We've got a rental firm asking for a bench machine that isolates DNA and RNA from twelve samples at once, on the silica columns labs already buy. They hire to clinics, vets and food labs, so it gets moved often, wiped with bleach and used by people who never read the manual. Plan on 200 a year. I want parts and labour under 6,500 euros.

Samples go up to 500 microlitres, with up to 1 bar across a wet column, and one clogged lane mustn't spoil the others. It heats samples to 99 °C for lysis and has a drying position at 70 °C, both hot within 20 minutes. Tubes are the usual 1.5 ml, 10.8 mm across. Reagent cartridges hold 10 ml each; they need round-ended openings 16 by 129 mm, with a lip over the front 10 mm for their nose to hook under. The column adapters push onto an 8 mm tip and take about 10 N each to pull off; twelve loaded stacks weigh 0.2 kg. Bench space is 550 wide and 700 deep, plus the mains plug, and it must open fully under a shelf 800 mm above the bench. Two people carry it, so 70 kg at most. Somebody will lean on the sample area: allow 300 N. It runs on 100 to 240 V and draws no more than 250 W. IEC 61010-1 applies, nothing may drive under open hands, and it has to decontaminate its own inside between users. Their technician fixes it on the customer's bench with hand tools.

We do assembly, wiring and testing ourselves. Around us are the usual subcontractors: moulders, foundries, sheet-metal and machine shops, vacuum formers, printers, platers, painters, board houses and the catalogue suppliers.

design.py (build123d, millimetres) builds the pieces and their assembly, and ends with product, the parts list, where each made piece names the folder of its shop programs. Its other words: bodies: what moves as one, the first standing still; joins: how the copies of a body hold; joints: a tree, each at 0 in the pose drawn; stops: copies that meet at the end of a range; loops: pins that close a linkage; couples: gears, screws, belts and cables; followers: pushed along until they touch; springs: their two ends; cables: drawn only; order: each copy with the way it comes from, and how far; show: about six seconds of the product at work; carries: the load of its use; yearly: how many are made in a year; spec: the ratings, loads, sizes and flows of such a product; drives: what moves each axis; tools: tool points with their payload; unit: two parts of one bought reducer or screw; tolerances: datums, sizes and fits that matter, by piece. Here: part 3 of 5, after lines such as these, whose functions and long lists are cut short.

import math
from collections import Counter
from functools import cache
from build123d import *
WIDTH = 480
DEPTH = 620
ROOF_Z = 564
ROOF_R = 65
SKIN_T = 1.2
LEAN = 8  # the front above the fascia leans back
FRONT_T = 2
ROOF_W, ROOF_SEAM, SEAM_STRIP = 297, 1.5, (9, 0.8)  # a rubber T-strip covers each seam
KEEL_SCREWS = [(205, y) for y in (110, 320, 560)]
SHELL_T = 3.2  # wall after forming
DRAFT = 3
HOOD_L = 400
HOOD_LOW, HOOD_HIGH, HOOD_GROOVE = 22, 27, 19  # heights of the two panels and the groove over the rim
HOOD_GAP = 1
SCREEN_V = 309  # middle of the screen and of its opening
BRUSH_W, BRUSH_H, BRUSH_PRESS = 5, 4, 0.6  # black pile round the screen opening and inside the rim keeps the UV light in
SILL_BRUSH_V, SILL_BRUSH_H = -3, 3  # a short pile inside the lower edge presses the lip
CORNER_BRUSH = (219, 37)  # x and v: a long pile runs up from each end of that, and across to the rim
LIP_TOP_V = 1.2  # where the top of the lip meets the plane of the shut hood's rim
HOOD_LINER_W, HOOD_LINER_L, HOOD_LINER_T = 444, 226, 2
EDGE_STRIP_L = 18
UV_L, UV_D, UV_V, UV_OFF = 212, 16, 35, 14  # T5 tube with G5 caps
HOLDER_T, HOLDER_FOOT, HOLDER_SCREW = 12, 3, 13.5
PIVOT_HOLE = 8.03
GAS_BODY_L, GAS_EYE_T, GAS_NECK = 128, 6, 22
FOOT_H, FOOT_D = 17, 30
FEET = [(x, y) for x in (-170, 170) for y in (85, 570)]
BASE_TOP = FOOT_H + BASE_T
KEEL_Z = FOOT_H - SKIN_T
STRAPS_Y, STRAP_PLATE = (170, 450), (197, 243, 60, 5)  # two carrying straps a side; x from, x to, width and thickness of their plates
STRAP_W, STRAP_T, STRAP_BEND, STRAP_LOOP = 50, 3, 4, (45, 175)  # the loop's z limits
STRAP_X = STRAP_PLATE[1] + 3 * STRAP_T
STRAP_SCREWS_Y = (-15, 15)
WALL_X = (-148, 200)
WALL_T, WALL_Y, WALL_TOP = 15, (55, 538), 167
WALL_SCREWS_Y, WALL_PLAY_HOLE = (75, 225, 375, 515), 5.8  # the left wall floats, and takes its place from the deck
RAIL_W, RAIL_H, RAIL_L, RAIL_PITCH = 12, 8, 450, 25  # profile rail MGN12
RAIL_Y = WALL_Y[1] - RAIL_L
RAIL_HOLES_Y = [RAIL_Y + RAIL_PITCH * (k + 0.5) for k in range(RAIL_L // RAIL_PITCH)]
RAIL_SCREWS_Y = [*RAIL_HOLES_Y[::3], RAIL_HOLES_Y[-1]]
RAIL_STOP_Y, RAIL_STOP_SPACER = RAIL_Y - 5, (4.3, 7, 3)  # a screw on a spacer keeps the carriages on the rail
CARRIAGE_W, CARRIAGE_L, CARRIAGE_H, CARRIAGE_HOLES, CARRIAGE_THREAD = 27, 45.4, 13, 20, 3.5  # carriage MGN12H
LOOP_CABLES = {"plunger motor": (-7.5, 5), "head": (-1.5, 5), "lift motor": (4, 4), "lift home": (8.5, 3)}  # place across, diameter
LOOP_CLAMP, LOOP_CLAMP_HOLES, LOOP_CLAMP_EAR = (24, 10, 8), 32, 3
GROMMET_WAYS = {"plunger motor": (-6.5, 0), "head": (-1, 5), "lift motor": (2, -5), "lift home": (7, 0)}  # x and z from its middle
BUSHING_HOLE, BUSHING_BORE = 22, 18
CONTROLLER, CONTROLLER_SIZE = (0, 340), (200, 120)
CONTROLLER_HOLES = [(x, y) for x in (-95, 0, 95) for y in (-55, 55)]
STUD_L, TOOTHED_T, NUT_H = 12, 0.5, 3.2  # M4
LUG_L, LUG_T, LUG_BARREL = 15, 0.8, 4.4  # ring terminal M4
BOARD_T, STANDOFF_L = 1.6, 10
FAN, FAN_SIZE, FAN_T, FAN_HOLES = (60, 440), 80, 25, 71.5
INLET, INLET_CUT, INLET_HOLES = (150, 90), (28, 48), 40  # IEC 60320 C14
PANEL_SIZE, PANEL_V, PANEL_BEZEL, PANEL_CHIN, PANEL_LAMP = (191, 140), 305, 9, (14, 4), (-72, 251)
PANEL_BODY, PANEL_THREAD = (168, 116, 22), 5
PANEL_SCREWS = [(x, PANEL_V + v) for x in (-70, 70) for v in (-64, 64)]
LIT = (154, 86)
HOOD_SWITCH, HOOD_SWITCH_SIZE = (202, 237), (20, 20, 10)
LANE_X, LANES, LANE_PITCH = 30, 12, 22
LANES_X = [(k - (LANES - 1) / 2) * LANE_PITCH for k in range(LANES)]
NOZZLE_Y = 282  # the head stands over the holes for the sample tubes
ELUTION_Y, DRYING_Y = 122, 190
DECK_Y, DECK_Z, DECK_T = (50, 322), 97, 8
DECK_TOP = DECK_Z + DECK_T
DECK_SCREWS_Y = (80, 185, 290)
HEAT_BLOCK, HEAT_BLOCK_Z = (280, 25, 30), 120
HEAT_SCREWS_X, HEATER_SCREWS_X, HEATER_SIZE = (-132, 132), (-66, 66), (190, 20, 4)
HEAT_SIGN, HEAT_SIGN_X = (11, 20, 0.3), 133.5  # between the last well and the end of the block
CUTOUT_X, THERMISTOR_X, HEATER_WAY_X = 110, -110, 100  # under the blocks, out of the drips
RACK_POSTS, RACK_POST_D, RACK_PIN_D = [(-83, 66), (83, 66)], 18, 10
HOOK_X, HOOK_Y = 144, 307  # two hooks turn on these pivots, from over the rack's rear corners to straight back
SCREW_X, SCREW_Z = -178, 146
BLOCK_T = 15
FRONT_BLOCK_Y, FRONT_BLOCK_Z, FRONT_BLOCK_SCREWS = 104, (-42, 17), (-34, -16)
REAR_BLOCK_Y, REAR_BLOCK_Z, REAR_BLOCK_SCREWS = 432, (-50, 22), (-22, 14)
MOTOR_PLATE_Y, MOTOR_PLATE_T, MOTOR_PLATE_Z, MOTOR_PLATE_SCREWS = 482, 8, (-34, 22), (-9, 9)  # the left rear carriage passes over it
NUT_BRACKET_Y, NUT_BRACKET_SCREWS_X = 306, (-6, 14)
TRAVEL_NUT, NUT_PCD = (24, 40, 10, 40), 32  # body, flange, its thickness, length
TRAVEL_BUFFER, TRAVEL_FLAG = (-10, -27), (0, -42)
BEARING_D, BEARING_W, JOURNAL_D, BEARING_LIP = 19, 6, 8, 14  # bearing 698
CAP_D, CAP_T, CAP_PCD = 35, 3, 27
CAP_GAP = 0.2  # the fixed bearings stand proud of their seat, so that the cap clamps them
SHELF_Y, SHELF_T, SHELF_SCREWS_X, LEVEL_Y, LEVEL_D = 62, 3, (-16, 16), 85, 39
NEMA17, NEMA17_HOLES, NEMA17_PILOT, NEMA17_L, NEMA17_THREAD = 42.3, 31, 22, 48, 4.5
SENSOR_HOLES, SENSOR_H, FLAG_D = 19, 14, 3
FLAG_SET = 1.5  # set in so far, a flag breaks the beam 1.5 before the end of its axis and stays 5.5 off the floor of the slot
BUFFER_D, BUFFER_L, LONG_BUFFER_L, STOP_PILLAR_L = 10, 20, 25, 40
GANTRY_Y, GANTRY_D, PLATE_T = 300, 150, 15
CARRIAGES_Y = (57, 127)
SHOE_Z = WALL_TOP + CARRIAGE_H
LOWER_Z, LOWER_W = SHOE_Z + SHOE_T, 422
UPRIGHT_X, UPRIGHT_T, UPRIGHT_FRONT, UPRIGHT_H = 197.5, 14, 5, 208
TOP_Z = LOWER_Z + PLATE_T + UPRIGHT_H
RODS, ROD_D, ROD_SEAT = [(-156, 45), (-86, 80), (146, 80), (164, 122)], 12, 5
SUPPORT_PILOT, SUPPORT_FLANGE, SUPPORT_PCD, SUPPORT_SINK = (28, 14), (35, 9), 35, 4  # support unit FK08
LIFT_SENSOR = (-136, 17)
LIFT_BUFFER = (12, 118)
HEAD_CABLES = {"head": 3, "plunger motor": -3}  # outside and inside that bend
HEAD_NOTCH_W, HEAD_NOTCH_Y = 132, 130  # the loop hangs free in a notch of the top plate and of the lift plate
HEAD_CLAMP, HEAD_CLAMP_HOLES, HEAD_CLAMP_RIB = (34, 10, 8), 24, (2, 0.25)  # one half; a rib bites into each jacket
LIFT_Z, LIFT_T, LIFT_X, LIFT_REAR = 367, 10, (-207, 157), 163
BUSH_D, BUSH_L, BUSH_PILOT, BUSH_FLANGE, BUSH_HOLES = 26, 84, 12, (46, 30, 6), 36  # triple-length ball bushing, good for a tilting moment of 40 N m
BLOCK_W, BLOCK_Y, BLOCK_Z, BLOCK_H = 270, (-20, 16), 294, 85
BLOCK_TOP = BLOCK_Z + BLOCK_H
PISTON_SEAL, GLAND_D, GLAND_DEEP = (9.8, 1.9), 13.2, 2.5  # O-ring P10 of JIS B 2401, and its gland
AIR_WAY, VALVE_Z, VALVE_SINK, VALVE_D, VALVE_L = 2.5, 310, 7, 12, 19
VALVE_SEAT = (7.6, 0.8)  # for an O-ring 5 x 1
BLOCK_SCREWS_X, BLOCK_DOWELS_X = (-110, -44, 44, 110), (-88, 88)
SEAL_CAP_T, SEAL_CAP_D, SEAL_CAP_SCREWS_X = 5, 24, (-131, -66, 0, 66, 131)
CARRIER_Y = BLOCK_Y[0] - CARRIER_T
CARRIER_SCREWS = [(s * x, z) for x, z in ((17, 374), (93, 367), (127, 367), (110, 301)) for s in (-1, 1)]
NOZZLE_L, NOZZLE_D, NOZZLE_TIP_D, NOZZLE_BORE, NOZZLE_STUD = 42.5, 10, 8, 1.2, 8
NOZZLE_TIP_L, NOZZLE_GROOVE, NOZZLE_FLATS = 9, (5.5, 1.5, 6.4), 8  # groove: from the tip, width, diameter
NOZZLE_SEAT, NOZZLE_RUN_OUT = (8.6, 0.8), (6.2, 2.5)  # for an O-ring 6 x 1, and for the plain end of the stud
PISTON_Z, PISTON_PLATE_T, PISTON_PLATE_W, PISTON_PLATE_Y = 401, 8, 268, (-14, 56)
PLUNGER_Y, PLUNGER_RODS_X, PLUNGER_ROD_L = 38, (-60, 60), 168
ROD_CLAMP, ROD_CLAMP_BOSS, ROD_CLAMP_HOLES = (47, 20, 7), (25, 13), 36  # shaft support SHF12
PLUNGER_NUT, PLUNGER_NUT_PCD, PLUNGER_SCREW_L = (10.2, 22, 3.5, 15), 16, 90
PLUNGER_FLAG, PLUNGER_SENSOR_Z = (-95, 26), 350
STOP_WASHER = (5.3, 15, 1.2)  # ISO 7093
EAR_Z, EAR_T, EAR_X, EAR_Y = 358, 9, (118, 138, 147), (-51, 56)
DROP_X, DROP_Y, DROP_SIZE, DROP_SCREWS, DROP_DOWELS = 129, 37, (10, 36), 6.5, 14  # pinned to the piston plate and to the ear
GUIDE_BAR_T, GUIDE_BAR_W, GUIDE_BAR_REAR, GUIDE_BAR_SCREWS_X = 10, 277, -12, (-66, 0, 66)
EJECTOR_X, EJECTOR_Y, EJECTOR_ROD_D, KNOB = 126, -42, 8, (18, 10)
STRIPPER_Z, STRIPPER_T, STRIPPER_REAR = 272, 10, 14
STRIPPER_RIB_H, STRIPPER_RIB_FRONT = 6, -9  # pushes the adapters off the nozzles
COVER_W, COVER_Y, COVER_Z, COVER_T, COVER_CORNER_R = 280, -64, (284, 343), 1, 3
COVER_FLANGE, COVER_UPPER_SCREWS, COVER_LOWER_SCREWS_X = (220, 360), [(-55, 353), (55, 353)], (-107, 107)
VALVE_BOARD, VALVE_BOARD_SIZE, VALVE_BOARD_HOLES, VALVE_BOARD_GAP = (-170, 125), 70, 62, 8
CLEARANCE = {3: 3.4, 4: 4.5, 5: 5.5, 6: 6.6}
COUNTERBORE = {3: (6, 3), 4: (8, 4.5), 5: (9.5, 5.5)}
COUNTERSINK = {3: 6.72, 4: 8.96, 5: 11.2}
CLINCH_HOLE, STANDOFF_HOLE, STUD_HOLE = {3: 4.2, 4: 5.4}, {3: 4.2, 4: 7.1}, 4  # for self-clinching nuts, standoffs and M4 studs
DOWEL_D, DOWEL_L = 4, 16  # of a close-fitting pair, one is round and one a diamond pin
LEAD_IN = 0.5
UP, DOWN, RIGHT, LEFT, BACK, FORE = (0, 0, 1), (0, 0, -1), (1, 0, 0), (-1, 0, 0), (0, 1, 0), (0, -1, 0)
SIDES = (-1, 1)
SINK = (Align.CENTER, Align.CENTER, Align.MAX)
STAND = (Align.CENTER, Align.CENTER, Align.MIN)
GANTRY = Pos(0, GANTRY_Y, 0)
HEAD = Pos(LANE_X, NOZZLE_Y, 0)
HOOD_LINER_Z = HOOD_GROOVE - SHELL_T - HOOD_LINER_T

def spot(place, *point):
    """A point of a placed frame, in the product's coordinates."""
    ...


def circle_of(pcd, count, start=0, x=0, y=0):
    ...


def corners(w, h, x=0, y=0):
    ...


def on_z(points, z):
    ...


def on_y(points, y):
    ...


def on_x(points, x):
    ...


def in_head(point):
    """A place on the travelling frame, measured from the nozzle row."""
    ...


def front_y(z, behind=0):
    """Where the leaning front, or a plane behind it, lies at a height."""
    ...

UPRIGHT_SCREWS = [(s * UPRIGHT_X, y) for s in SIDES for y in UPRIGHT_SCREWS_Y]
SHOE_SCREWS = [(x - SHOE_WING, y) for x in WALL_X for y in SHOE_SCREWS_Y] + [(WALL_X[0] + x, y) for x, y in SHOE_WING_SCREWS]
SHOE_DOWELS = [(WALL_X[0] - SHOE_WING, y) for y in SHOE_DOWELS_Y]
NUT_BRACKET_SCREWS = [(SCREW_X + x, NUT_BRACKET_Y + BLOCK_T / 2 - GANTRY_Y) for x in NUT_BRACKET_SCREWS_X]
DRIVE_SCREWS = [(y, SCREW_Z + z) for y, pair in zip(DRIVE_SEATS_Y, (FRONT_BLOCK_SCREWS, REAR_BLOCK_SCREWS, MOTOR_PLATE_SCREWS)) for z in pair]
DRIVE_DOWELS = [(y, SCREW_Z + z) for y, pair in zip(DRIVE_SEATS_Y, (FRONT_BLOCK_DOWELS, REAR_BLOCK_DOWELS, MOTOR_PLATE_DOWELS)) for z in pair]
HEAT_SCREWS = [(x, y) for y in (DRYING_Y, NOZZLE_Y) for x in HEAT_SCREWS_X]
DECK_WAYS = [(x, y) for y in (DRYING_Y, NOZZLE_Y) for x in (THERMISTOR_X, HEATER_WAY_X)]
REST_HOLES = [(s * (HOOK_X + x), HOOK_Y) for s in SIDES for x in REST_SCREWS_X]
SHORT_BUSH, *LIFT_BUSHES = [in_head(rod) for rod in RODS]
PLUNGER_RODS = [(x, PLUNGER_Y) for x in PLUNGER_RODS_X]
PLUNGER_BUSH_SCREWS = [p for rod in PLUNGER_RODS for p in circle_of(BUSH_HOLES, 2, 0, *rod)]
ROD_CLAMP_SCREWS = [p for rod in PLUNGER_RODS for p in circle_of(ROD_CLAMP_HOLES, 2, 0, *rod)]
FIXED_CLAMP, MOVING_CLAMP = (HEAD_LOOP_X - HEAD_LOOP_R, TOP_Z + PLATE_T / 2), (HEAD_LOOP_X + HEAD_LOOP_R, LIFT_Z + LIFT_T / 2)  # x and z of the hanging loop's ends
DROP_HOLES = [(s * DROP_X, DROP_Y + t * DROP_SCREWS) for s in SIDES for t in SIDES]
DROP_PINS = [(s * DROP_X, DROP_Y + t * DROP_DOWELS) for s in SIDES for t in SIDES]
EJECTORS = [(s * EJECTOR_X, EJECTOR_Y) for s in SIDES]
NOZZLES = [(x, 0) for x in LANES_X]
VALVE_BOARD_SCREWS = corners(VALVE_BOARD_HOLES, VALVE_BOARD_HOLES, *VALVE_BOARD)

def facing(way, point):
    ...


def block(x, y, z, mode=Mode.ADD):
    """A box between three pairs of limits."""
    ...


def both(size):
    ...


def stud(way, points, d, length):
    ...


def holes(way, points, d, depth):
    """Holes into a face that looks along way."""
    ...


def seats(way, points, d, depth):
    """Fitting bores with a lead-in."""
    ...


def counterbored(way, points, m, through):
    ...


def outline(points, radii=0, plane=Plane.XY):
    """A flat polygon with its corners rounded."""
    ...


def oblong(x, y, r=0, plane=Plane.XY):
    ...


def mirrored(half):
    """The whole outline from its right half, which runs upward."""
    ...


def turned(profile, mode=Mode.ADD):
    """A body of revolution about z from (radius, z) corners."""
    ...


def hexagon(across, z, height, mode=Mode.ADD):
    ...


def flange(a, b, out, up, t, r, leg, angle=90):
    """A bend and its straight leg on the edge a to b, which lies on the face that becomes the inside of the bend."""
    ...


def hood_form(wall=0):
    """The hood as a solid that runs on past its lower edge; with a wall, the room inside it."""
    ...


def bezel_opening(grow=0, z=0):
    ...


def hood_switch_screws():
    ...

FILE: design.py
def stripper_relief():
    return oblong(both(COVER_W + 16), (COVER_Y - 8, STRIPPER_RIB_FRONT), 6)


def make_stripper():
    """Underside of the rib on z = 0."""
    t = STRIPPER_RIB_H + STRIPPER_T
    with BuildPart() as stripper:
        extrude(oblong(both(COVER_W), (COVER_Y, STRIPPER_REAR), 1), t)
        extrude(stripper_relief(), STRIPPER_RIB_H, mode=Mode.SUBTRACT)
        seats(UP, on_z(NOZZLES, t), NOZZLE_D + 0.8, t)
        counterbored(DOWN, on_z(EJECTORS, STRIPPER_RIB_H), 4, t)
    return stripper.part


def make_head_cover():
    """Lower edge on z = 0."""
    t, r, x, h = COVER_T, COVER_T, COVER_W / 2, COVER_Z[1] - COVER_Z[0]
    back, notch_x, notch_y = CARRIER_Y - 2 * t - r + t, COVER_FLANGE[0] / 2, EJECTOR_Y - KNOB[0] / 2 - 1
    with BuildPart() as cover:
        half = [(x, COVER_Y + t + r), (x, notch_y), (notch_x, notch_y), (notch_x, back)]
        extrude(outline(mirrored(half), (0, 0, 4, 0, 0, 4, 0, 0), Plane.XY.offset(h)), -t)
        flange((-x, COVER_Y + t + r, h - t), (x, COVER_Y + t + r, h - t), FORE, DOWN, t, r, h - t - r)
        flange((-notch_x, back, h), (notch_x, back, h), BACK, UP, t, r, COVER_FLANGE[1] - COVER_Z[1] - r)
        fillet(cover.edges().filter_by(Axis.Y).group_by(Axis.Z)[-1], COVER_CORNER_R)
        holes(FORE, [(x, COVER_Y, GUIDE_BAR_T / 2) for x in COVER_LOWER_SCREWS_X], CLEARANCE[3] + 0.4, t)
        holes(FORE, [(x, CARRIER_Y - t, z - COVER_Z[0]) for x, z in COVER_UPPER_SCREWS], CLEARANCE[3] + 0.4, t)
    return cover.part


# ================================================================ boards
def bare_board(size, screws):
    with BuildPart() as board:
        extrude(oblong(both(size[0]), both(size[1]), 2), BOARD_T)
        holes(UP, on_z(screws, BOARD_T), 3.2, BOARD_T)
    return board.part


def make_controller_board():
    return bare_board(CONTROLLER_SIZE, CONTROLLER_HOLES)


def make_valve_board():
    return bare_board((VALVE_BOARD_SIZE, VALVE_BOARD_SIZE), corners(VALVE_BOARD_HOLES, VALVE_BOARD_HOLES))


# ================================================================ standard parts
CAP_HEAD = {3: (5.5, 2.5), 4: (7, 3), 5: (8.5, 4)}  # ISO 4762: head, key
BUTTON_HEAD = {3: (5.7, 1.65, 2), 4: (7.6, 2.2, 2.5), 5: (9.5, 2.75, 3), 6: (10.5, 3.3, 4)}  # ISO 7380: head, height, key
FLAT_HEAD_KEY = {3: 2, 5: 3}  # ISO 10642


def shank(m, length):
    return [(0, -length), (0.39 * m, -length), (m / 2, 0.12 * m - length)]


@cache
def cap_screw(m, length):
    r, key = CAP_HEAD[m][0] / 2, CAP_HEAD[m][1]
    with BuildPart() as screw:
        turned([*shank(m, length), (m / 2, 0), (r, 0), (r, 0.9 * m), (r - 0.1 * m, m), (0, m)])
        hexagon(key, 0.45 * m, m, Mode.SUBTRACT)
    return screw.part


@cache
def button_screw(m, length):
    d, h, key = BUTTON_HEAD[m]
    with BuildPart() as screw:
        with BuildSketch(Plane.XZ):
            with BuildLine():
                Polyline((0.21 * d, h), (0, h), *shank(m, length), (m / 2, 0), (d / 2, 0), (d / 2, 0.15 * h))
                ThreePointArc((d / 2, 0.15 * h), (0.38 * d, 0.66 * h), (0.21 * d, h))
            make_face()
        revolve(axis=Axis.Z)
        hexagon(key, 0.35 * h, h, Mode.SUBTRACT)
    return screw.part


@cache
def flat_screw(m, length):
    r = COUNTERSINK[m] / 2
    with BuildPart() as screw:
        turned([*shank(m, length), (m / 2, m / 2 - r), (r, 0), (0, 0)])
        hexagon(FLAT_HEAD_KEY[m], -0.44 * m, m, Mode.SUBTRACT)
    return screw.part


@cache
def ring(bore, outside, length):
    with BuildPart() as tube:
        Cylinder(outside / 2, length, align=STAND)
        holes(DOWN, [(0, 0, 0)], bore, length)
    return tube.part


@cache
def bearing_outer():
    with BuildPart() as race:
        add(ring(11.6, BEARING_D, BEARING_W))
        for way, z in ((DOWN, 0), (UP, BEARING_W)):
            holes(way, [(0, 0, z)], 15, 0.3)
    return race.part


@cache
def dowel(d, length, edge=None):
    with BuildPart() as pin:
        Cylinder(d / 2, length, align=STAND)
        chamfer(pin.edges().filter_by(GeomType.CIRCLE), edge or d / 10)
    return pin.part


@cache
def diamond_pin():
    """Its upper half bears only along x."""
    r = DOWEL_D / 2
    with BuildPart() as pin:
        add(dowel(DOWEL_D, DOWEL_L))
        for s in SIDES:
            extrude(outline([(-2 * r, 0), (0, s * 0.8 * r), (2 * r, 0), (2 * r, s * r), (-2 * r, s * r)], plane=Plane.XY.offset(DOWEL_L / 2)), DOWEL_L / 2, mode=Mode.SUBTRACT)
    return pin.part


@cache
def thumb_screw():
    """Knurled thumb screw DIN 653, M4 x 10."""
    with BuildPart() as screw:
        turned([*shank(4, 10), (2, 0), (7.6, 0), (8, 0.4), (8, 3.1), (7.6, 3.5), (0, 3.5)])
        with PolarLocations(8, 24):
            Box(0.7, 0.7, 3.5, rotation=(0, 0, 45), align=STAND, mode=Mode.SUBTRACT)
    return screw.part


@cache
def nut(m, across, height):
    with BuildPart() as body:
        hexagon(across, 0, height)
        holes(DOWN, [(0, 0, 0)], m, height)
    return body.part


@cache
def o_ring(bore, cord):
    with BuildPart() as seal:
        Torus((bore + cord) / 2, cord / 2)
    return seal.part


@cache
def e_clip():
    with BuildPart() as clip:
        add(ring(4, 9, 0.7))
        block((0, 5), both(3.3), (0, 0.7), Mode.SUBTRACT)
    return clip.part


@cache
def clinch_nut(m, outside, height):
    with BuildPart() as body:
        turned([(m / 2, -0.9), (CLINCH_HOLE[m] / 2, -0.9), (CLINCH_HOLE[m] / 2, 0), (outside / 2, 0), (outside / 2, height), (m / 2, height)])
    return body.part


@cache
def clinch_stud():
    with BuildPart() as body:
        turned([(0, 0), (STUD_HOLE / 2, 0), (STUD_HOLE / 2, STUD_L - 0.5), (STUD_HOLE / 2 - 0.45, STUD_L), (0, STUD_L)])
    return body.part


@cache
def ring_terminal():
    """Lies on z = 0, its barrel along x."""
    with BuildPart() as terminal:
        add(ring(4.3, 8, LUG_T))
        block((3, LUG_L / 2 + 1), both(3), (0, LUG_T))
        stud(LEFT, [(LUG_L, 0, LUG_BARREL / 2)], LUG_BARREL, LUG_L / 2)
    return terminal.part


@cache
def insert():
    with BuildPart() as sleeve:
        Cylinder(2.5, 8, align=SINK)
        holes(UP, [(0, 0, 0)], 4, 8)
    return sleeve.part


# ================================================================ bought units
@cache
def shoulder_screw(d, length, m, thread_l, head_d):
    r, head = d / 2 - 0.015, head_d / 2
    with BuildPart() as screw:
        turned([*shank(m, length + thread_l), (m / 2, -length), (r, -length), (r, 0), (head, 0), (head, 2.5), (head - 0.5, 3), (0, 3)])
        hexagon(d / 2, 0.5, 3, Mode.SUBTRACT)
    return screw.part


@cache
def buffer(d, length, m, stud_l):
    """Buffer or foot, its stud pointing down."""
    with BuildPart() as rubber:
        turned([(0, -stud_l), (m / 2, -stud_l), (m / 2, 0), (d / 2, 0), (d / 2 - 1, length), (0, length)])
    return rubber.part


@cache
def rail():
    with BuildPart() as bar:
        half = [(RAIL_W / 2, 0), (RAIL_W / 2, 4.5), (RAIL_W / 2 - 1, 5.5), (RAIL_W / 2, 6.5), (RAIL_W / 2, RAIL_H)]
        extrude(outline(mirrored(half), plane=Plane.XZ), -RAIL_L)
        holes(UP, [(0, y - RAIL_Y, RAIL_H) for y in RAIL_HOLES_Y], 3.5, RAIL_H)
        holes(UP, [(0, y - RAIL_Y, RAIL_H) for y in RAIL_HOLES_Y], 6, 4.5)
    return bar.part


@cache
def carriage():
    x, w = RAIL_W / 2 + 0.04, CARRIAGE_W / 2
    with BuildPart() as slide:
        half = [(x, RAIL_H + 0.3), (x, 6.5), (x - 1, 5.5), (x, 4.5), (x, 3), (w, 3), (w, CARRIAGE_H)]
        extrude(outline(mirrored(half), plane=Plane.XZ), CARRIAGE_L / 2, both=True)
        holes(UP, on_z(corners(CARRIAGE_HOLES, CARRIAGE_HOLES), CARRIAGE_H), 3, CARRIAGE_THREAD)
    return slide.part

@cache
def guide_rod(length):
    """Hardened and ground, its ends tapped M5."""
    with BuildPart() as rod:
        Cylinder(ROD_D / 2 - 0.005, length, align=STAND)
        chamfer(rod.edges().filter_by(GeomType.CIRCLE), LEAD_IN)
        for way, z in ((DOWN, 0), (UP, length)):
            holes(way, [(0, 0, z)], 5, 18)
    return rod.part


@cache
def ball_bushing(d, length, pilot, flange_size, span):
    """Underside of the flange on z = 0; a pilot stands above the flange."""
    across, wide, t = flange_size
    with BuildPart() as bush:
        Cylinder(across / 2, t, align=STAND)
        block(both(across), both(wide), (0, t), Mode.INTERSECT)
        stud(DOWN, [(0, 0, t + pilot)], d, length)
        holes(UP, [(0, 0, t + pilot)], ROD_D + 0.03, length)
        holes(UP, on_z(circle_of(span, 2), t), CLEARANCE[4], t)
        if not pilot:
            holes(UP, on_z(circle_of(span, 2), t), 7.5, 4.1)
    return bush.part


@cache
def rod_clamp():
    """Flange on z = 0; the clamp screw crosses the slit."""
    (length, width, t), (boss, h) = ROD_CLAMP, ROD_CLAMP_BOSS
    with BuildPart() as support:
        add(slab(length, width, t, width / 2 - 1))
        Cylinder(boss / 2, h, align=STAND)
        block(both(14), (0, 15.5), (0, h))
        block(both(1), (0, 15.5), (0, h), Mode.SUBTRACT)
        stud(RIGHT, [(-7, 11, h / 2)], 4, 14)
        holes(UP, [(0, 0, h)], ROD_D - 0.01, h)
        holes(UP, on_z(circle_of(ROD_CLAMP_HOLES, 2), t), CLEARANCE[5], t)
    return support.part


@cache
def support_housing():
    """End of the pilot on z = 0."""
    (d, pilot), (side, t) = SUPPORT_PILOT, SUPPORT_FLANGE
    top, screws = pilot + t, circle_of(SUPPORT_PCD, 4, 45)
    with BuildPart() as housing:
        Cylinder(d / 2 - 0.005, pilot, align=STAND)
        extrude(oblong(both(side), both(side), 7, Plane.XY.offset(pilot)), t)
        holes(UP, [(0, 0, top)], 11.6, top)
        holes(UP, [(0, 0, top - 4.4)], 15.1, top - 8.8)
        holes(UP, on_z(screws, top), CLEARANCE[3], t)
        holes(UP, on_z(screws, top), 6.5, SUPPORT_SINK)
    return housing.part


@cache
def support_rings():
    """The inner rings of a matched pair of angular-contact bearings, between their collars."""
    top, bore = SUPPORT_PILOT[1] + SUPPORT_FLANGE[1], JOURNAL_D / 2
    with BuildPart() as rings:
        turned([(bore, 0), (5.75, 0), (5.75, 4.45), (7.5, 4.45), (7.5, top - 4.45), (5.75, top - 4.45), (5.75, top + 1), (bore, top + 1)])
    return rings.part


@cache
def flange_nut(body_d, flange_d, t, length, bore, pcd, hole, start=45, grease_hole=0):
    """Underside of the flange on z = 0."""
    with BuildPart() as body:
        Cylinder(flange_d / 2, t, align=STAND)
        Cylinder(body_d / 2, length - t, align=SINK)
        holes(UP, [(0, 0, t)], bore + 0.1, length)
        holes(UP, on_z(circle_of(pcd, 4, start), t), hole, t)
        if grease_hole:
            holes(UP, [(0, pcd / 2, t)], grease_hole, t / 2)
    return body.part


@cache
def drive_screw(span, journal_l, tail):
    """Fixed bearings from z = 0 up, the floating one span below them; the tail takes the coupling."""
    r, neck, journal, low = 6, 5.25, JOURNAL_D / 2, -span
    with BuildPart() as screw:
        turned([(0, low - BEARING_W), (journal - 0.3, low - BEARING_W), (journal, low - BEARING_W + 0.3), (journal, low), (neck, low), (neck, low + 3), (r, low + 4), (r, -6), (neck, -5), (neck, 0),
                (journal, 0), (journal, journal_l), (3, journal_l + 1), (3, tail), (0, tail)])
    return screw.part


@cache
def stepper_case(side, length, pilot, square, shaft, flange_t=0):
    """Face on z = 0. With a flange its screws go through; without, they go into the face."""
    rotor = 0.62 * side
    with BuildPart() as case:
        cut = 0.1 * side
        extrude(outline(mirrored([(side / 2 - cut, -side / 2), (side / 2, cut - side / 2), (side / 2, side / 2 - cut), (side / 2 - cut, side / 2)])), -length)
        Cylinder(pilot / 2, 2, align=STAND)
        if flange_t:
            holes(UP, on_z(corners(side, side), -flange_t), 26, length)
            extrude(oblong(both(side), both(side), 4), -flange_t)
            holes(UP, on_z(corners(square, square), 0), 5.1, flange_t)
        else:
            holes(UP, on_z(corners(square, square), 0), 3, NEMA17_THREAD)
        holes(UP, [(0, 0, 2)], shaft + 0.06, length)
        holes(UP, [(0, 0, -8)], rotor + 0.4, length - 16)
    return case.part


@cache
def stepper_rotor(side, length, shaft, out):
    with BuildPart() as rotor:
        stud(UP, [(0, 0, 2.5 - length)], shaft, length - 2.5 + out)
        stud(UP, [(0, 0, 8.05 - length)], 0.62 * side, length - 16.1)
    return rotor.part


@cache
def coupling(bore):
    """Clamp coupling: 6 mm below, the motor's shaft above."""
    # Without its slits and its two clamp screws
    with BuildPart() as hub:
        turned([(3, 0), (10, 0), (10, 8), (9, 8), (9, 17), (10, 17), (10, 25), (bore / 2, 25), (bore / 2, 12.5), (3, 12.5)])
    return hub.part


@cache
def home_switch():
    """Slotted optical switch on z = 0; the slot runs along y."""
    with BuildPart() as sensor:
        block(both(25.4), both(7), (0, 3))
        block(both(12.6), both(7), (0, SENSOR_H))
        block(both(5), both(7), (4, SENSOR_H), Mode.SUBTRACT)
        holes(UP, on_z(circle_of(SENSOR_HOLES, 2), 3), 3.2, 3)
    return sensor.part


@cache
def valve():
    """Its nose points down from z = 0."""
    with BuildPart() as body:
        turned([(0.6, -5), (2.5, -5), (2.5, 0), (VALVE_D / 2, 0), (VALVE_D / 2, VALVE_L - 4), (0, VALVE_L - 4), (0, 3), (0.6, 3)])
        hexagon(10, VALVE_L - 4, 4)
    return body.part


@cache
def gas_eye(length, d):
    """An eye about z, with a shank along x."""
    with BuildPart() as end:
        Cylinder(6.5, GAS_EYE_T)
        stud(RIGHT, [(5, 0, 0)], 5.9, GAS_NECK - 4)
        stud(RIGHT, [(GAS_NECK, 0, 0)], d, length - GAS_NECK)
        holes(UP, [(0, 0, GAS_EYE_T / 2)], PIVOT_HOLE, GAS_EYE_T)
    return end.part


@cache
def gas_cylinder():
    with BuildPart() as body:
        add(gas_eye(GAS_BODY_L, 15))
        holes(RIGHT, [(GAS_BODY_L, 0, 0)], 6.06, GAS_BODY_L - GAS_NECK - 6)
    return body.part


@cache
def touch_panel():
    """Back of the bezel on z = 0, the middle of the panel on the origin."""
    with BuildPart() as case:
        extrude(oblong(both(PANEL_SIZE[0]), both(PANEL_SIZE[1]), 4), PANEL_BEZEL)
        chamfer(case.edges().group_by(Axis.Z)[-1], 3)
        low, (chin, fall) = -PANEL_SIZE[1] / 2, PANEL_CHIN
        extrude(outline([(low, PANEL_BEZEL - fall), (low + chin, PANEL_BEZEL), (low, PANEL_BEZEL)], plane=Plane.YZ), PANEL_SIZE[0], both=True, mode=Mode.SUBTRACT)
        block(both(PANEL_BODY[0]), both(PANEL_BODY[1]), (-PANEL_BODY[2], 0))
        block(both(LIT[0]), [SCREEN_V - PANEL_V + v for v in both(LIT[1])], (PANEL_BEZEL - 2, PANEL_BEZEL), Mode.SUBTRACT)
        holes(DOWN, [(x, v - PANEL_V, 0) for x, v in PANEL_SCREWS], 3, PANEL_THREAD)
    return case.part


@cache
def slab(x, y, z, r=0):
    with BuildPart() as piece:
        extrude(oblong(both(x), both(y), r), z)
    return piece.part


@cache
def cased(size, screws, d, depth, r=0):
    """A boxed unit on z = 0 with holes in its underside."""
    with BuildPart() as unit:
        add(slab(*size, r))
        holes(DOWN, on_z(screws, 0), d, depth)
    return unit.part


@cache
def eared(size, span, ear_t=2):
    """A boxed unit on z = 0 with a screw ear at each end."""
    with BuildPart() as unit:
        add(slab(*size, 2))
        add(slab(span + 10, size[1], ear_t, 2))
        holes(UP, on_z(circle_of(span, 2), ear_t), CLEARANCE[3], ear_t)
    return unit.part


@cache
def hood_switch():
    with BuildPart() as case:
        add(slab(*HOOD_SWITCH_SIZE, 2))
        fillet(case.edges().group_by(Axis.Z)[-1], 1.5)
        holes(DOWN, [(x - HOOD_SWITCH[0], v - HOOD_SWITCH[1], 0) for x, v in hood_switch_screws()], 3, 7.5)
    return case.part


@cache
def power_button():
    with BuildPart() as body:
        turned([(0, -34), (12, -34), (12, -24), (15, -24), (15, 0), (17.5, 0), (17.5, 0.8), (15.5, 2.2), (11.5, 2.2), (11.5, -3), (0, -3)])
    return body.part


@cache
def spirit_level():
    with BuildPart() as body:
        turned([(0, 0), (LEVEL_D / 2, 0), (LEVEL_D / 2, 4.5), (LEVEL_D / 2 - 1.5, 6), (15, 6), (15, 5), (0, 5.5)])
    return body.part


@cache
def uv_tube():
    with BuildPart() as tube:
        Cylinder(UV_D / 2, UV_L)
        for s in SIDES:
            stud((0, 0, s), [(0, 0, s * UV_L / 2)], 4, 6)
    return tube.part


@cache
def lamp_holder():
    """Foot on z = 0, the tube's axis along x; its pins slide in from the free end."""
    with BuildPart() as holder:
        block(both(HOLDER_T), both(16), (0, UV_OFF + 8))
        block(both(HOLDER_T), (0, HOLDER_SCREW + 3.5), (0, HOLDER_FOOT))
        block(both(HOLDER_T), both(4), (UV_OFF - 2, UV_OFF + 8), Mode.SUBTRACT)
        holes(UP, [(0, HOLDER_SCREW, HOLDER_FOOT)], CLEARANCE[3], HOLDER_FOOT)
    return holder.part


@cache
def cable_bushing():
    with BuildPart() as bush:
        turned([(BUSHING_BORE / 2, -6), (BUSHING_HOLE / 2, -6), (BUSHING_HOLE / 2, 0), (BUSHING_HOLE / 2 + 2, 0), (BUSHING_HOLE / 2 + 2, 1.5), (BUSHING_BORE / 2, 1.5)])
    return bush.part


@cache
def loop_grommet():
    """Grips the cables of the loop; each is laid in through a slit."""
    r = BUSHING_HOLE / 2
    with BuildPart() as plug:
        turned([(0, -6), (r, -6), (r, 0), (r + 2, 0), (r + 2, 1.5), (0, 1.5)])
        for name, (x, z) in GROMMET_WAYS.items():
            holes(UP, [(x, -z, 1.5)], LOOP_CABLES[name][1], 7.5)
            with Locations(Pos(x, -z, 1.5) * Rot(0, 0, math.degrees(math.atan2(-z, x)))):
                Box(r, 0.3, 7.5, align=(Align.MIN, Align.CENTER, Align.MAX), mode=Mode.SUBTRACT)
    return plug.part


@cache
def loop_clamp():
    """A saddle over the cables of the loop, which lie on z = 0 and run along y."""
    with BuildPart() as saddle:
        add(eared(LOOP_CLAMP, LOOP_CLAMP_HOLES, LOOP_CLAMP_EAR))
        with BuildSketch(Plane.XZ):
            for x, d in LOOP_CABLES.values():
                with Locations((x, 0)):
                    SlotOverall(2 * d, d, rotation=90)
        extrude(amount=LOOP_CLAMP[1], both=True, mode=Mode.SUBTRACT)
    return saddle.part


@cache
def head_clamp_half():
    """Lies on z = 0; two of them close round the head's cables, which run along y."""
    (_, length, h), (rib_w, rib_h) = HEAD_CLAMP, HEAD_CLAMP_RIB
    with BuildPart() as half:
        add(slab(*HEAD_CLAMP, 2))
        for name, x in HEAD_CABLES.items():
            holes(BACK, [(x, length / 2, h)], LOOP_CABLES[name][1] - 2 * rib_h, length)
            for s in SIDES:
                holes((0, s, 0), [(x, s * length / 2, h)], LOOP_CABLES[name][1], (length - rib_w) / 2)
        holes(UP, on_z(circle_of(HEAD_CLAMP_HOLES, 2), h), CLEARANCE[3], h)
    return half.part


@cache
def seam_strip():
    """Underside of its head on z = 0."""
    (w, t), stem = SEAM_STRIP, ROOF_SEAM / 2
    with BuildPart() as strip:
        extrude(outline(mirrored([(stem, -SKIN_T), (stem, 0), (w / 2, 0), (w / 2 - 2, t)]), plane=Plane.XZ), front_y(ROOF_Z + t) - DEPTH)
    return strip.part


@cache
def screen_brush():
    """As it lies under the slope of the recess; its pile reaches the bezel of the touch panel."""
    low = PANEL_BEZEL - FRONT_T - HOOD_GAP - BRUSH_PRESS
    with BuildPart() as brush:
        extrude(bezel_opening(0.5 + BRUSH_W, low), HOOD_HIGH)
        extrude(bezel_opening(0.5, low), HOOD_HIGH, mode=Mode.SUBTRACT)
        add(hood_form(SHELL_T), mode=Mode.INTERSECT)
    return brush.part


@cache
def rim_brush():
    """Inside the sides and the top of the hood's rim; its pile reaches the front frame."""
    low = -HOOD_GAP - BRUSH_PRESS
    inside = lambda by: oblong(both(WIDTH - 2 * by), (0, HOOD_L - by), (0, 0, ROOF_R - by, ROOF_R - by), Plane.XY.offset(low))
    with BuildPart() as brush:
        extrude(inside(SHELL_T + low * math.tan(math.radians(DRAFT))), BRUSH_H - low, taper=DRAFT)
        extrude(inside(SHELL_T + BRUSH_W), BRUSH_H - low, mode=Mode.SUBTRACT)
        split(bisect_by=Plane.XZ.offset(-EDGE_STRIP_L), keep=Keep.BOTTOM)
    return brush.part


@cache
def sill_brush():
    """On the liner, along its lower edge; its pile presses the rounded edge of the fascia's lip."""
    with BuildPart() as brush:
        block(both(2 * CORNER_BRUSH[0]), (SILL_BRUSH_V, SILL_BRUSH_V + BRUSH_W), (HOOD_LINER_Z - SILL_BRUSH_H, HOOD_LINER_Z))
    return brush.part


@cache
def corner_brush(s):
    """From the end of the sill brush up the liner and across to the rim brush, as trimmed; its pile reaches the lip and the post."""
    (x, v), low, sill, tips = CORNER_BRUSH, -HOOD_GAP - BRUSH_PRESS, SILL_BRUSH_V + BRUSH_W, HOOD_LINER_Z - SILL_BRUSH_H
    on_lip = lambda z: (LIP_TOP_V - BRUSH_PRESS - z * math.tan(math.radians(LEAN + DRAFT)), z)
    across = (v - BRUSH_W, v)
    with BuildPart() as brush:
        block((s * HOOD_LINER_W / 2, s * WIDTH / 2), across, (BRUSH_H, HOOD_HIGH))
        add(hood_form(SHELL_T), mode=Mode.INTERSECT)
        block((s * x, s * HOOD_LINER_W / 2), across, (BRUSH_H, HOOD_LINER_Z))
        block((s * x, s * (WIDTH / 2 - SHELL_T - BRUSH_W)), across, (low, BRUSH_H))
        extrude(outline([on_lip(low), (v, low), (v, HOOD_LINER_Z), (sill, HOOD_LINER_Z), (sill, tips), on_lip(tips)], plane=Plane.YZ.offset(s * x)), -s * BRUSH_W)
    return brush.part


@cache
def fan():
    with BuildPart() as body:
        add(slab(FAN_SIZE, FAN_SIZE, FAN_T, 4))
        holes(UP, [(0, 0, FAN_T)], FAN_SIZE - 4, FAN_T)
        Cylinder(16, 22, align=STAND)
        for turn in (0, 90):
            Box(FAN_SIZE - 2, 4, 3, rotation=(0, 0, turn), align=STAND)
        with Locations((0, 0, 13)), PolarLocations(25, 7):
            Box(21, 19, 1.2, rotation=(40, 0, 0))
        holes(UP, on_z(corners(FAN_HOLES, FAN_HOLES), FAN_T), CLEARANCE[4], FAN_T)
    return body.part


@cache
def mains_inlet():
    """Flange on z = 0, its body inside; C14 socket and rocker."""
    w, h = INLET_CUT
    with BuildPart() as inlet:
        add(slab(INLET_HOLES + 10, h + 8, 3, 6))
        extrude(oblong(both(w - 0.6), both(h - 0.6), 2), -45)
        block(both(24), (-22, -6), (-14, 3), Mode.SUBTRACT)
        stud(UP, [(x, y, -14) for x, y in ((-7, -16), (7, -16), (0, -12))], 2.5, 12)
        block(both(19), (9, 22), (3, 6))
        holes(UP, on_z(circle_of(INLET_HOLES, 2), 3), CLEARANCE[3], 3)
    return inlet.part


@cache
def stud_sensor(m, across, height):
    """A thermistor or cut-out with a hexagon, its stud pointing down."""
    with BuildPart() as body:
        hexagon(across, 0, height)
        stud(DOWN, [(0, 0, 0)], m, 5)
    return body.part


@cache
def carrying_strap():
    """Runs out under its plate and up beside the cover; the hand goes through its loop."""
    (near, far, _, plate_t), t, half = STRAP_PLATE, STRAP_T, STRAP_W / 2
    low, top = KEEL_Z - plate_t, STRAP_LOOP[1] + t
    with BuildPart() as strap:
        edge = [(near, low - t), (STRAP_X, low - t), (STRAP_X, top), (far, top), (far, low), (near, low)]
        extrude(outline(edge, (0, STRAP_BEND + t, t, t, STRAP_BEND, 0), Plane.XZ), half, both=True)
        extrude(oblong((far + t, far + 2 * t), STRAP_LOOP, 1, Plane.XZ), half, both=True, mode=Mode.SUBTRACT)
        holes(DOWN, [(KEEL_SCREWS[0][0], y, low - t) for y in STRAP_SCREWS_Y], CLEARANCE[5], t)
    return strap.part


@cache
def lamp_terminal():
    with BuildPart() as body:
        add(slab(12, 18, 22, 1.5))
        stud(DOWN, [(0, 0, 0)], 3, 4)
    return body.part


@cache
def pillar(m, across, length, stud_l, depth):
    with BuildPart() as body:
        hexagon(across, 0, length)
        stud(DOWN, [(0, 0, 0)], m, stud_l)
        holes(UP, [(0, 0, length)], m, depth)
    return body.part


# ================================================================ fitting: where each copy goes, on which body, and in which order
PLACES, BODIES, JOINS, LUGS = {}, {"chassis": []}, [], {}
HERE = Location()


def fit(piece, body, *places):
    """Adds copies of a piece to a body and gives their names."""
    had = len(PLACES.setdefault(piece, []))
    PLACES[piece] += places
    names = [f"{piece}-{had + k + 1}" for k in range(len(places))]
    BODIES.setdefault(body, []).extend(names)
    return names


def along(frame, way):
    return [round(v, 6) for v in spot(frame, *way) - frame.position]


def put(names, way=None, travel=30, frame=HERE):
    return {"put": names, "from": along(frame, way), "travel": travel} if way else {"put": names}


def group(name, steps, way, travel, frame=HERE):
    return [{"group": name, "steps": steps}, put(["@" + name], way, travel, frame)]


def joined(names, other, how):
    JOINS.extend([name, other, how] for name in names)
    return names


def set_in(piece, body, way, points, frame=HERE):
    """Copies that stand on a face, their z along way."""
    return fit(piece, body, *[frame * facing(way, p) for p in points])


def drive_in(piece, body, way, points, frame=HERE):
    """Screws, heads toward way."""
    return put(set_in(piece, body, way, points, frame), way, int(piece.rpartition("x")[2]) + 4, frame)


def clinch(m, sheet, body, way, points, frame=HERE):
    """Self-clinching nuts, on the face of a sheet that looks along way."""
    # Clinch nuts, standoffs and studs are pressed into the bare sheet and masked for its coat; the order lists them after it
    return put(joined(set_in(f"Clinch nut M{m}", body, way, points, frame), sheet, "press"), way, 6, frame)


def earth_stud(sheet, way, points, t, leads):
    """A stud pressed through a sheet from its far face. Each lead, in turn, has a toothed washer on bare metal, a lug that points its way, and a nut of its own."""
    steps = [put(joined(set_in("Earth stud", "chassis", way, points), f"{sheet}-1", "press"), -Vector(way), STUD_L + 2)]
    for k, (name, toward) in enumerate(leads.items()):
        seat = Plane(origin=points[0], x_dir=toward, z_dir=way).location * Pos(0, 0, t + k * (TOOTHED_T + LUG_T + NUT_H))
        LUGS[sheet, name] = seat * Pos(0, 0, TOOTHED_T)
        steps += [put(fit(piece, "chassis", place), way, STUD_L) for piece, place in (("Toothed washer", seat), ("Earth lug", LUGS[sheet, name]), ("Earth nut", seat * Pos(0, 0, TOOTHED_T + LUG_T)))]
    return steps


def bearing(place, fixed, turning, shaft):
    """The inner ring is pressed on; the outer one slides in its seat."""
    return fit("Bearing outer ring", fixed, place) + joined(fit("Bearing inner ring", turning, place), shaft, "press")


def locked_end(axis, turning, screw, nut_z, coupler, coupler_z):
    return [put(fit("Bearing nut with thread lock", turning, axis * Pos(0, 0, nut_z)), UP, 56, axis),
            put(joined(fit(coupler, turning, axis * Pos(0, 0, coupler_z)), screw, "clamp"), UP, 16, axis)]


def dowel_pair(body, host, way, across, points, frame):
    """A round and a diamond pin, pressed half into a face that looks along way."""
    places = [frame * Plane(origin=Vector(p) - Vector(way) * DOWEL_L / 2, x_dir=across, z_dir=way).location for p in points]
    return put(joined(fit("Dowel", body, places[0]) + fit("Diamond pin", body, places[1]), host, "press"), way, DOWEL_L)


def head_clamp(body, place):
    """Holds one end of the hanging loop, on the face of a notch."""
    at, h = GANTRY * Plane(origin=(place[0], HEAD_NOTCH_Y, place[1]), x_dir=RIGHT, z_dir=BACK).location, 2 * HEAD_CLAMP[2]
    return [*[put(fit("Head clamp half", body, half), BACK) for half in (at, at * Pos(0, 0, h) * Rot(180, 0, 0))],
            drive_in("Cap screw with thread lock M3x25", body, UP, on_z(circle_of(HEAD_CLAMP_HOLES, 2), h), at)]


TRAVEL_SPAN, TRAVEL_JOURNAL, TRAVEL_TAIL = REAR_BLOCK_Y - CAP_GAP - FRONT_BLOCK_Y - BLOCK_T + 0.5, 21.5, 34
LIFT_BEARING_Z, SUPPORT_L = TOP_Z + PLATE_T - SUPPORT_PILOT[1], SUPPORT_PILOT[1] + SUPPORT_FLANGE[1]
LIFT_SPAN, LIFT_JOURNAL, LIFT_TAIL = LIFT_BEARING_Z - LOWER_Z - PLATE_T + 0.5, 30, 65
MOTOR_SHAFT = 21
PLUNGER_ROD_FOOT = LIFT_Z - ROD_CLAMP_BOSS[1]
LANE = Pos(LANE_X, 0, 0)
WALL_FACE = WALL_X[0] + WALL_T / 2


def fit_base():
    """The walls are screwed to the deck before they go on the base, so that the deck alone sets their distance."""
    left, right = (fit("Rail wall", "chassis", Pos(x, 0, BASE_TOP)) for x in WALL_X)
    to_deck = lambda s, x: drive_in("Cap screw M4x25", "chassis", (s, 0, 0), [(x + s * WALL_T / 2, y, DECK_Z + DECK_T / 2) for y in DECK_SCREWS_Y])
    return [put(fit("Base plate", "chassis", Pos(0, 0, FOOT_H))),
            *group("walls and deck", [put(left), *fit_travel_drive(), *fit_deck(), to_deck(-1, WALL_X[0]), put(right, RIGHT), to_deck(1, WALL_X[1])], UP, 30),
            drive_in("Countersunk screw M5x16", "chassis", DOWN, [(WALL_X[1], y, FOOT_H) for y in WALL_SCREWS_Y]),
            drive_in("Cap screw M5x16", "chassis", DOWN, [(WALL_X[0], y, FOOT_H) for y in WALL_SCREWS_Y]),
            put(set_in("Foot", "chassis", DOWN, on_z(FEET, FOOT_H)), DOWN, 12)]


def fit_travel_drive():
    """Built up on its screw, then set on the wall by the pins of its three blocks. The nut hangs loose in its bracket until the frame is on its rails."""
    at = lambda y: Pos(SCREW_X, y, SCREW_Z)
    front, rear, plate, bracket = (at(y) for y in (FRONT_BLOCK_Y, REAR_BLOCK_Y, MOTOR_PLATE_Y, NUT_BRACKET_Y))
    axis, motor = rear * Pos(0, -CAP_GAP, 0) * Rot(-90, 0, 0), plate * Pos(0, MOTOR_PLATE_T, 0) * Rot(90, 0, 0)
    shelf, screw = front * Pos(0, 0, FRONT_BLOCK_Z[1]), "Travel screw-1"
    pins = lambda host, k: dowel_pair("chassis", host, RIGHT, BACK, on_x(DRIVE_DOWELS[2 * k:2 * k + 2], WALL_X[0] - WALL_T / 2), HERE)
    steps = [put(fit("Travel screw", "travel rotor", axis) + fit("Travel nut", "frame", bracket * Rot(90, 0, 0)))]
    steps += group("nut bracket", [
        put(fit("Nut bracket", "frame", bracket)),
        put(joined(set_in("Flag pin 3x30", "frame", BACK, on_y([TRAVEL_FLAG], FLAG_SET), bracket), "Nut bracket-1", "press"), BACK, 20)], BACK, 170)
    steps += [put(bearing(axis * Pos(0, 0, -TRAVEL_SPAN - BEARING_W), "chassis", "travel rotor", screw), FORE, 10)]
    steps += group("front bearing block", [
        put(fit("Front bearing block", "chassis", front)), pins("Front bearing block-1", 0),
        put(set_in("Buffer", "chassis", BACK, on_y([TRAVEL_BUFFER], BLOCK_T), front), BACK, 12),
        put(fit("Level shelf", "chassis", shelf), UP),
        drive_in("Button screw M3x8", "chassis", UP, [(x, BLOCK_T / 2, SHELF_T) for x in SHELF_SCREWS_X], shelf),
        put(joined(fit("Spirit level", "chassis", shelf * Pos(0, LEVEL_Y - FRONT_BLOCK_Y, SHELF_T)), "Level shelf-1", "glue"), UP)], FORE, 40)
    steps += group("rear bearing block", [
        put(fit("Rear bearing block", "chassis", rear)), pins("Rear bearing block-1", 1),
        *[put(bearing(axis * Pos(0, 0, z), "chassis", "travel rotor", screw), FORE, 20) for z in (BEARING_W, 0)],
        put(fit("Bearing cap", "chassis", axis * Rot(180, 0, 0)), FORE),
        drive_in("Button screw M3x8", "chassis", FORE, on_y(circle_of(CAP_PCD, 4), -CAP_GAP - CAP_T), rear),
        put(set_in("Long buffer", "chassis", FORE, on_y([TRAVEL_BUFFER], 0), rear), FORE, 12),
        put(fit("Home switch", "chassis", rear * Pos(TRAVEL_FLAG[0], 0, TRAVEL_FLAG[1]) * Rot(90, 0, 0)), FORE),
        drive_in("Button screw M3x8", "chassis", FORE, on_y(circle_of(SENSOR_HOLES, 2, 0, *TRAVEL_FLAG), -3), rear)], BACK, 140)
    steps += [put(fit("Bearing spacer", "travel rotor", axis * Pos(0, 0, 2 * BEARING_W)), UP, 60, axis), *locked_end(axis, "travel rotor", screw, 2 * BEARING_W + CAP_T + 1, "Travel coupling", 23)]
    # The coupling is clamped on the motor's shaft once the pins are home
    steps += group("travel motor", [
        put(fit("Motor plate", "chassis", plate)), pins("Motor plate-1", 2),
        put(fit("Travel motor stator", "chassis", motor) + joined(fit("Travel motor rotor", "travel rotor", motor), "Travel coupling-1", "clamp"), BACK, 30),
        drive_in("Button screw M3x12", "chassis", FORE, on_y(corners(NEMA17_HOLES, NEMA17_HOLES), 0), plate)], BACK, 80)
    return group("travel drive", steps, LEFT, 40) + [drive_in("Cap screw M4x25", "chassis", RIGHT, on_x(DRIVE_SCREWS, WALL_FACE))]


def fit_rails():
    steps = []
    for x in WALL_X:
        blocks = [Pos(x, GANTRY_Y + y, WALL_TOP) for y in CARRIAGES_Y]
        steps += [put(fit("Rail", "chassis", Pos(x, RAIL_Y, WALL_TOP)) + fit("Carriage", "frame", *blocks), UP),
                  drive_in("Cap screw M3x10", "chassis", UP, [(x, y, WALL_TOP + RAIL_H - 4.5) for y in RAIL_SCREWS_Y]),
                  put(set_in("Stop spacer", "chassis", UP, [(x, RAIL_STOP_Y, WALL_TOP)]), UP, 12),
                  drive_in("Cap screw M4x12", "chassis", UP, [(x, RAIL_STOP_Y, WALL_TOP + RAIL_STOP_SPACER[2])]),
                  put(fit("Shoe", "frame", Pos(x, GANTRY_Y, SHOE_Z)), UP),
                  drive_in("Button screw M3x8", "frame", UP, [(*p, LOWER_Z - COUNTERBORE[3][1]) for y in CARRIAGES_Y for p in corners(CARRIAGE_HOLES, CARRIAGE_HOLES, x, y)], GANTRY)]
    return steps + [dowel_pair("frame", "Shoe-1", UP, RIGHT, on_z(SHOE_DOWELS, LOWER_Z), GANTRY)]


def fit_deck():
    steps = [put(fit("Deck", "chassis", LANE * Pos(0, 0, DECK_Z))),
             put(joined(set_in("Cable bushing", "chassis", UP, on_z(DECK_WAYS, DECK_TOP), LANE), "Deck-1", "press"), UP, 10),  # ribbed, drawn smooth
             put(set_in("Heat spacer", "chassis", UP, on_z(HEAT_SCREWS, DECK_TOP), LANE), UP)]
    for name, y in (("drying block", DRYING_Y), ("lysis block", NOZZLE_Y)):
        at = LANE * Pos(0, y, HEAT_BLOCK_Z)
        heat = fit("Heat block", "chassis", at)
        steps += group(name, [
            put(heat),
            put(joined(fit("Hot-surface sign", "chassis", *[at * Pos(s * HEAT_SIGN_X, 0, HEAT_BLOCK[2]) for s in SIDES]), heat[0], "glue"), UP, 10),
            put(fit("Strip heater", "chassis", at * Pos(0, 0, -HEATER_SIZE[2])), DOWN),
            drive_in("Cap screw M3x10", "chassis", DOWN, [(x, 0, -HEATER_SIZE[2]) for x in HEATER_SCREWS_X], at),
            put(set_in("Thermal cut-out", "chassis", DOWN, [(CUTOUT_X, 0, 0)], at) + set_in("Thermistor", "chassis", DOWN, [(THERMISTOR_X, 0, 0)], at), DOWN, 10)], UP, 30)
    return group("deck", steps + [
        drive_in("Cap screw M4x30", "chassis", DOWN, on_z(HEAT_SCREWS, DECK_Z), LANE),
        put(set_in("Rack post", "chassis", UP, on_z(RACK_POSTS, DECK_TOP), LANE), UP),
        drive_in("Cap screw M4x16", "chassis", DOWN, on_z(RACK_POSTS, DECK_Z), LANE),
        put(fit("Rack rest", "chassis", *[LANE * Pos(s * HOOK_X, HOOK_Y, DECK_TOP) * Rot(0, 0, 90 - 90 * s) for s in SIDES]), UP, 70),
        drive_in("Cap screw M4x16", "chassis", DOWN, on_z(REST_HOLES, DECK_Z), LANE)], RIGHT, 40)


def fit_lower_frame():
    top = LOWER_Z + PLATE_T
    return group("lower frame", [
        put(fit("Lower plate", "frame", GANTRY * Pos(0, 0, LOWER_Z))),
        put(fit("Upright", "frame", *[GANTRY * Pos(s * UPRIGHT_X, 0, top) for s in SIDES]), UP),
        put(set_in("Guide rod", "frame", UP, on_z(RODS, top - ROD_SEAT), GANTRY), UP),
        put(set_in("Stop pillar", "frame", UP, [(*LIFT_BUFFER, top)], GANTRY), UP, 12),
        put(set_in("Long buffer", "frame", UP, [(*LIFT_BUFFER, top + STOP_PILLAR_L)], GANTRY), UP, 12),
        drive_in("Cap screw M5x20", "frame", DOWN, on_z(RODS + UPRIGHT_SCREWS, LOWER_Z + COUNTERBORE[5][1]), GANTRY)], UP, 40) + [
        drive_in("Cap screw M5x16", "frame", UP, on_z(SHOE_SCREWS, top - COUNTERBORE[5][1]), GANTRY),
        drive_in("Cap screw M4x20", "frame", UP, on_z(NUT_BRACKET_SCREWS, top - COUNTERBORE[4][1]), GANTRY),
        # The nut is tightened last, with the frame run up to the rear bearing, so that the screw sets its place
        drive_in("Cap screw M4x20", "frame", FORE, on_y(circle_of(NUT_PCD, 4, 45, SCREW_X, SCREW_Z), NUT_BRACKET_Y - TRAVEL_NUT[2]))]


def fit_air_block():
    """Cylinder block with seals, nozzles and seal cap."""
    groove_z = BLOCK_Z - NOZZLE_L + NOZZLE_GROOVE[0] + NOZZLE_GROOVE[1] / 2
    return [put(fit("Cylinder block", "head", HEAD * Pos(0, 0, BLOCK_Z))),
            put(set_in("Nozzle seat seal", "head", UP, on_z(NOZZLES, BLOCK_Z + NOZZLE_SEAT[1] / 2), HEAD), DOWN, 5),
            put(fit("Nozzle", "head", *[HEAD * Pos(x, 0, BLOCK_Z) for x in LANES_X]), DOWN, 12),
            put(set_in("Nozzle tip seal", "head", UP, on_z(NOZZLES, groove_z), HEAD), DOWN, 12),
            put(set_in("Piston seal", "head", UP, on_z(NOZZLES, BLOCK_TOP - GLAND_DEEP / 2), HEAD), UP, 6),
            put(fit("Seal cap", "head", HEAD * Pos(0, 0, BLOCK_TOP)), UP),
            drive_in("Countersunk screw M3x12", "head", UP, [(x, 0, BLOCK_TOP + SEAL_CAP_T) for x in SEAL_CAP_SCREWS_X], HEAD),
            dowel_pair("head", "Cylinder block-1", BACK, UP, [(x, BLOCK_Y[1], LIFT_Z + LIFT_T / 2) for x in BLOCK_DOWELS_X], HEAD),
            put(fit("Home switch", "head", HEAD * Pos(PLUNGER_FLAG[0], BLOCK_Y[1], PLUNGER_SENSOR_Z) * Rot(-90, 0, 0)), BACK),
            drive_in("Button screw M3x8", "head", BACK, on_y(circle_of(SENSOR_HOLES, 2, 0, PLUNGER_FLAG[0], PLUNGER_SENSOR_Z), BLOCK_Y[1] + 3), HEAD)]

def fit_lift_plate():
    top, motor = LIFT_Z + LIFT_T, HEAD * Pos(0, PLUNGER_Y, LIFT_Z)
    plunger_nut = HEAD * Pos(0, PLUNGER_Y, PISTON_Z) * Rot(180, 0, 0)
    rods = set_in("Plunger rod", "head", UP, on_z(PLUNGER_RODS, PLUNGER_ROD_FOOT), HEAD)
    clamps = fit("Rod support", "head", *[HEAD * Pos(*rod, LIFT_Z) * Rot(0, 180, 0) for rod in PLUNGER_RODS])
    JOINS.extend([clamp, rod, "clamp"] for clamp, rod in zip(clamps, rods))
    return group("lift plate", [
        put(fit("Lift plate", "head", HEAD * Pos(0, 0, LIFT_Z))),
        put(fit("Short ball bushing", "head", HEAD * Pos(*SHORT_BUSH, top) * Rot(0, 0, 90)) + fit("Ball bushing", "head", *[HEAD * Pos(*bush, top) for bush in LIFT_BUSHES]), UP, BUSH_L),
        put(rods, UP), put(clamps, DOWN),
        drive_in("Cap screw M5x16", "head", DOWN, on_z(ROD_CLAMP_SCREWS, LIFT_Z - ROD_CLAMP[2]), HEAD),
        put(fit("Plunger motor stator", "head", motor) + fit("Plunger motor rotor", "plunger rotor", motor) + fit("Plunger nut", "plunger", plunger_nut), DOWN, 100),
        drive_in("Cap screw M3x10", "head", UP, on_z(corners(NEMA17_HOLES, NEMA17_HOLES, 0, PLUNGER_Y), top - COUNTERBORE[3][1]), HEAD),
        put(joined(set_in("Flag pin 3x20", "head", UP, [(*in_head(LIFT_SENSOR), LIFT_Z + FLAG_SET)], HEAD), "Lift plate-1", "press"), UP, 15),
        *head_clamp("head", MOVING_CLAMP),
        put(set_in("Board pillar", "head", DOWN, on_z(VALVE_BOARD_SCREWS, LIFT_Z), HEAD), DOWN, 10),
        put(fit("Valve board", "head", VALVE_BOARD_AT), DOWN),
        drive_in("Button screw M3x6", "head", DOWN, on_z(VALVE_BOARD_SCREWS, LIFT_Z - VALVE_BOARD_GAP - BOARD_T), HEAD)], BACK, 40) + [
        drive_in("Cap screw M5x40", "head", FORE, [(x, BLOCK_Y[0] + 6, LIFT_Z + LIFT_T / 2) for x in BLOCK_SCREWS_X], HEAD)]


def fit_plunger():
    top, rod_end = PISTON_Z + PISTON_PLATE_T, PLUNGER_ROD_FOOT + PLUNGER_ROD_L
    steps = [put(fit("Piston", "plunger", *[HEAD * Pos(x, 0, PISTON_Z) for x in LANES_X]), UP, 70)]
    drops = []
    for s, side in zip(SIDES, ("left", "right")):
        drop, pins = fit("Drop block", "plunger", HEAD * Pos(s * DROP_X, DROP_Y, EAR_Z + EAR_T)), [p for p in DROP_PINS if s * p[0] > 0]
        pressed = lambda way, z: put(joined(set_in("Dowel", "plunger", way, on_z(pins, z - way[2] * DOWEL_L / 2), HEAD), drop[0], "press"), way, DOWEL_L)
        drops += group(f"{side} drop block", [put(drop), pressed(UP, PISTON_Z), pressed(DOWN, EAR_Z + EAR_T)], DOWN, 30)
    steps += group("piston plate", [
        put(fit("Piston plate", "plunger", HEAD * Pos(0, 0, PISTON_Z))),
        put(fit("Ball bushing", "plunger", *[HEAD * Pos(*rod, top + BUSH_FLANGE[2]) * Rot(180, 0, 0) for rod in PLUNGER_RODS]), UP),
        put(joined(set_in("Flag pin 3x60", "plunger", DOWN, [(*PLUNGER_FLAG, top)], HEAD), "Piston plate-1", "press"), DOWN, 12),
        *drops,
        put(fit("Ear", "plunger", *[HEAD * Pos(0, 0, EAR_Z + EAR_T / 2) * Rot(0, 90 - 90 * s, 0) for s in SIDES]), DOWN),
        drive_in("Cap screw M4x50", "plunger", UP, on_z(DROP_HOLES, top), HEAD)], UP, 180)
    return steps + [drive_in("Cap screw with thread lock M4x16", "plunger", UP, on_z(PLUNGER_BUSH_SCREWS, top + BUSH_FLANGE[2]), HEAD),
                    drive_in("Button screw M3x12", "plunger", UP, on_z(circle_of(PLUNGER_NUT_PCD, 4, 0, 0, PLUNGER_Y), top), HEAD),
                    put(fit("Piston clip", "plunger", *[HEAD * Pos(x, 0, top + 0.15) * Rot(0, 0, 90) for x in LANES_X]), FORE, 20),
                    put(set_in("Stop washer", "head", UP, on_z(PLUNGER_RODS, rod_end), HEAD), UP, 10),
                    drive_in("Button screw M5x10", "head", UP, on_z(PLUNGER_RODS, rod_end + STOP_WASHER[2]), HEAD)]


def fit_valves():
    return [put(set_in("Valve seal", "head", FORE, [(x, BLOCK_Y[0] + VALVE_SINK + VALVE_SEAT[1] / 2, VALVE_Z) for x in LANES_X], HEAD), FORE, 12),
            put(set_in("Bleed valve", "head", FORE, [(x, BLOCK_Y[0] + VALVE_SINK, VALVE_Z) for x in LANES_X], HEAD), FORE, 28),
            put(fit("Carrier", "head", HEAD * Pos(0, CARRIER_Y, BLOCK_Z)), FORE),
            drive_in("Cap screw M4x12", "head", FORE, on_y(CARRIER_SCREWS, CARRIER_Y + COUNTERBORE[4][1]), HEAD)]
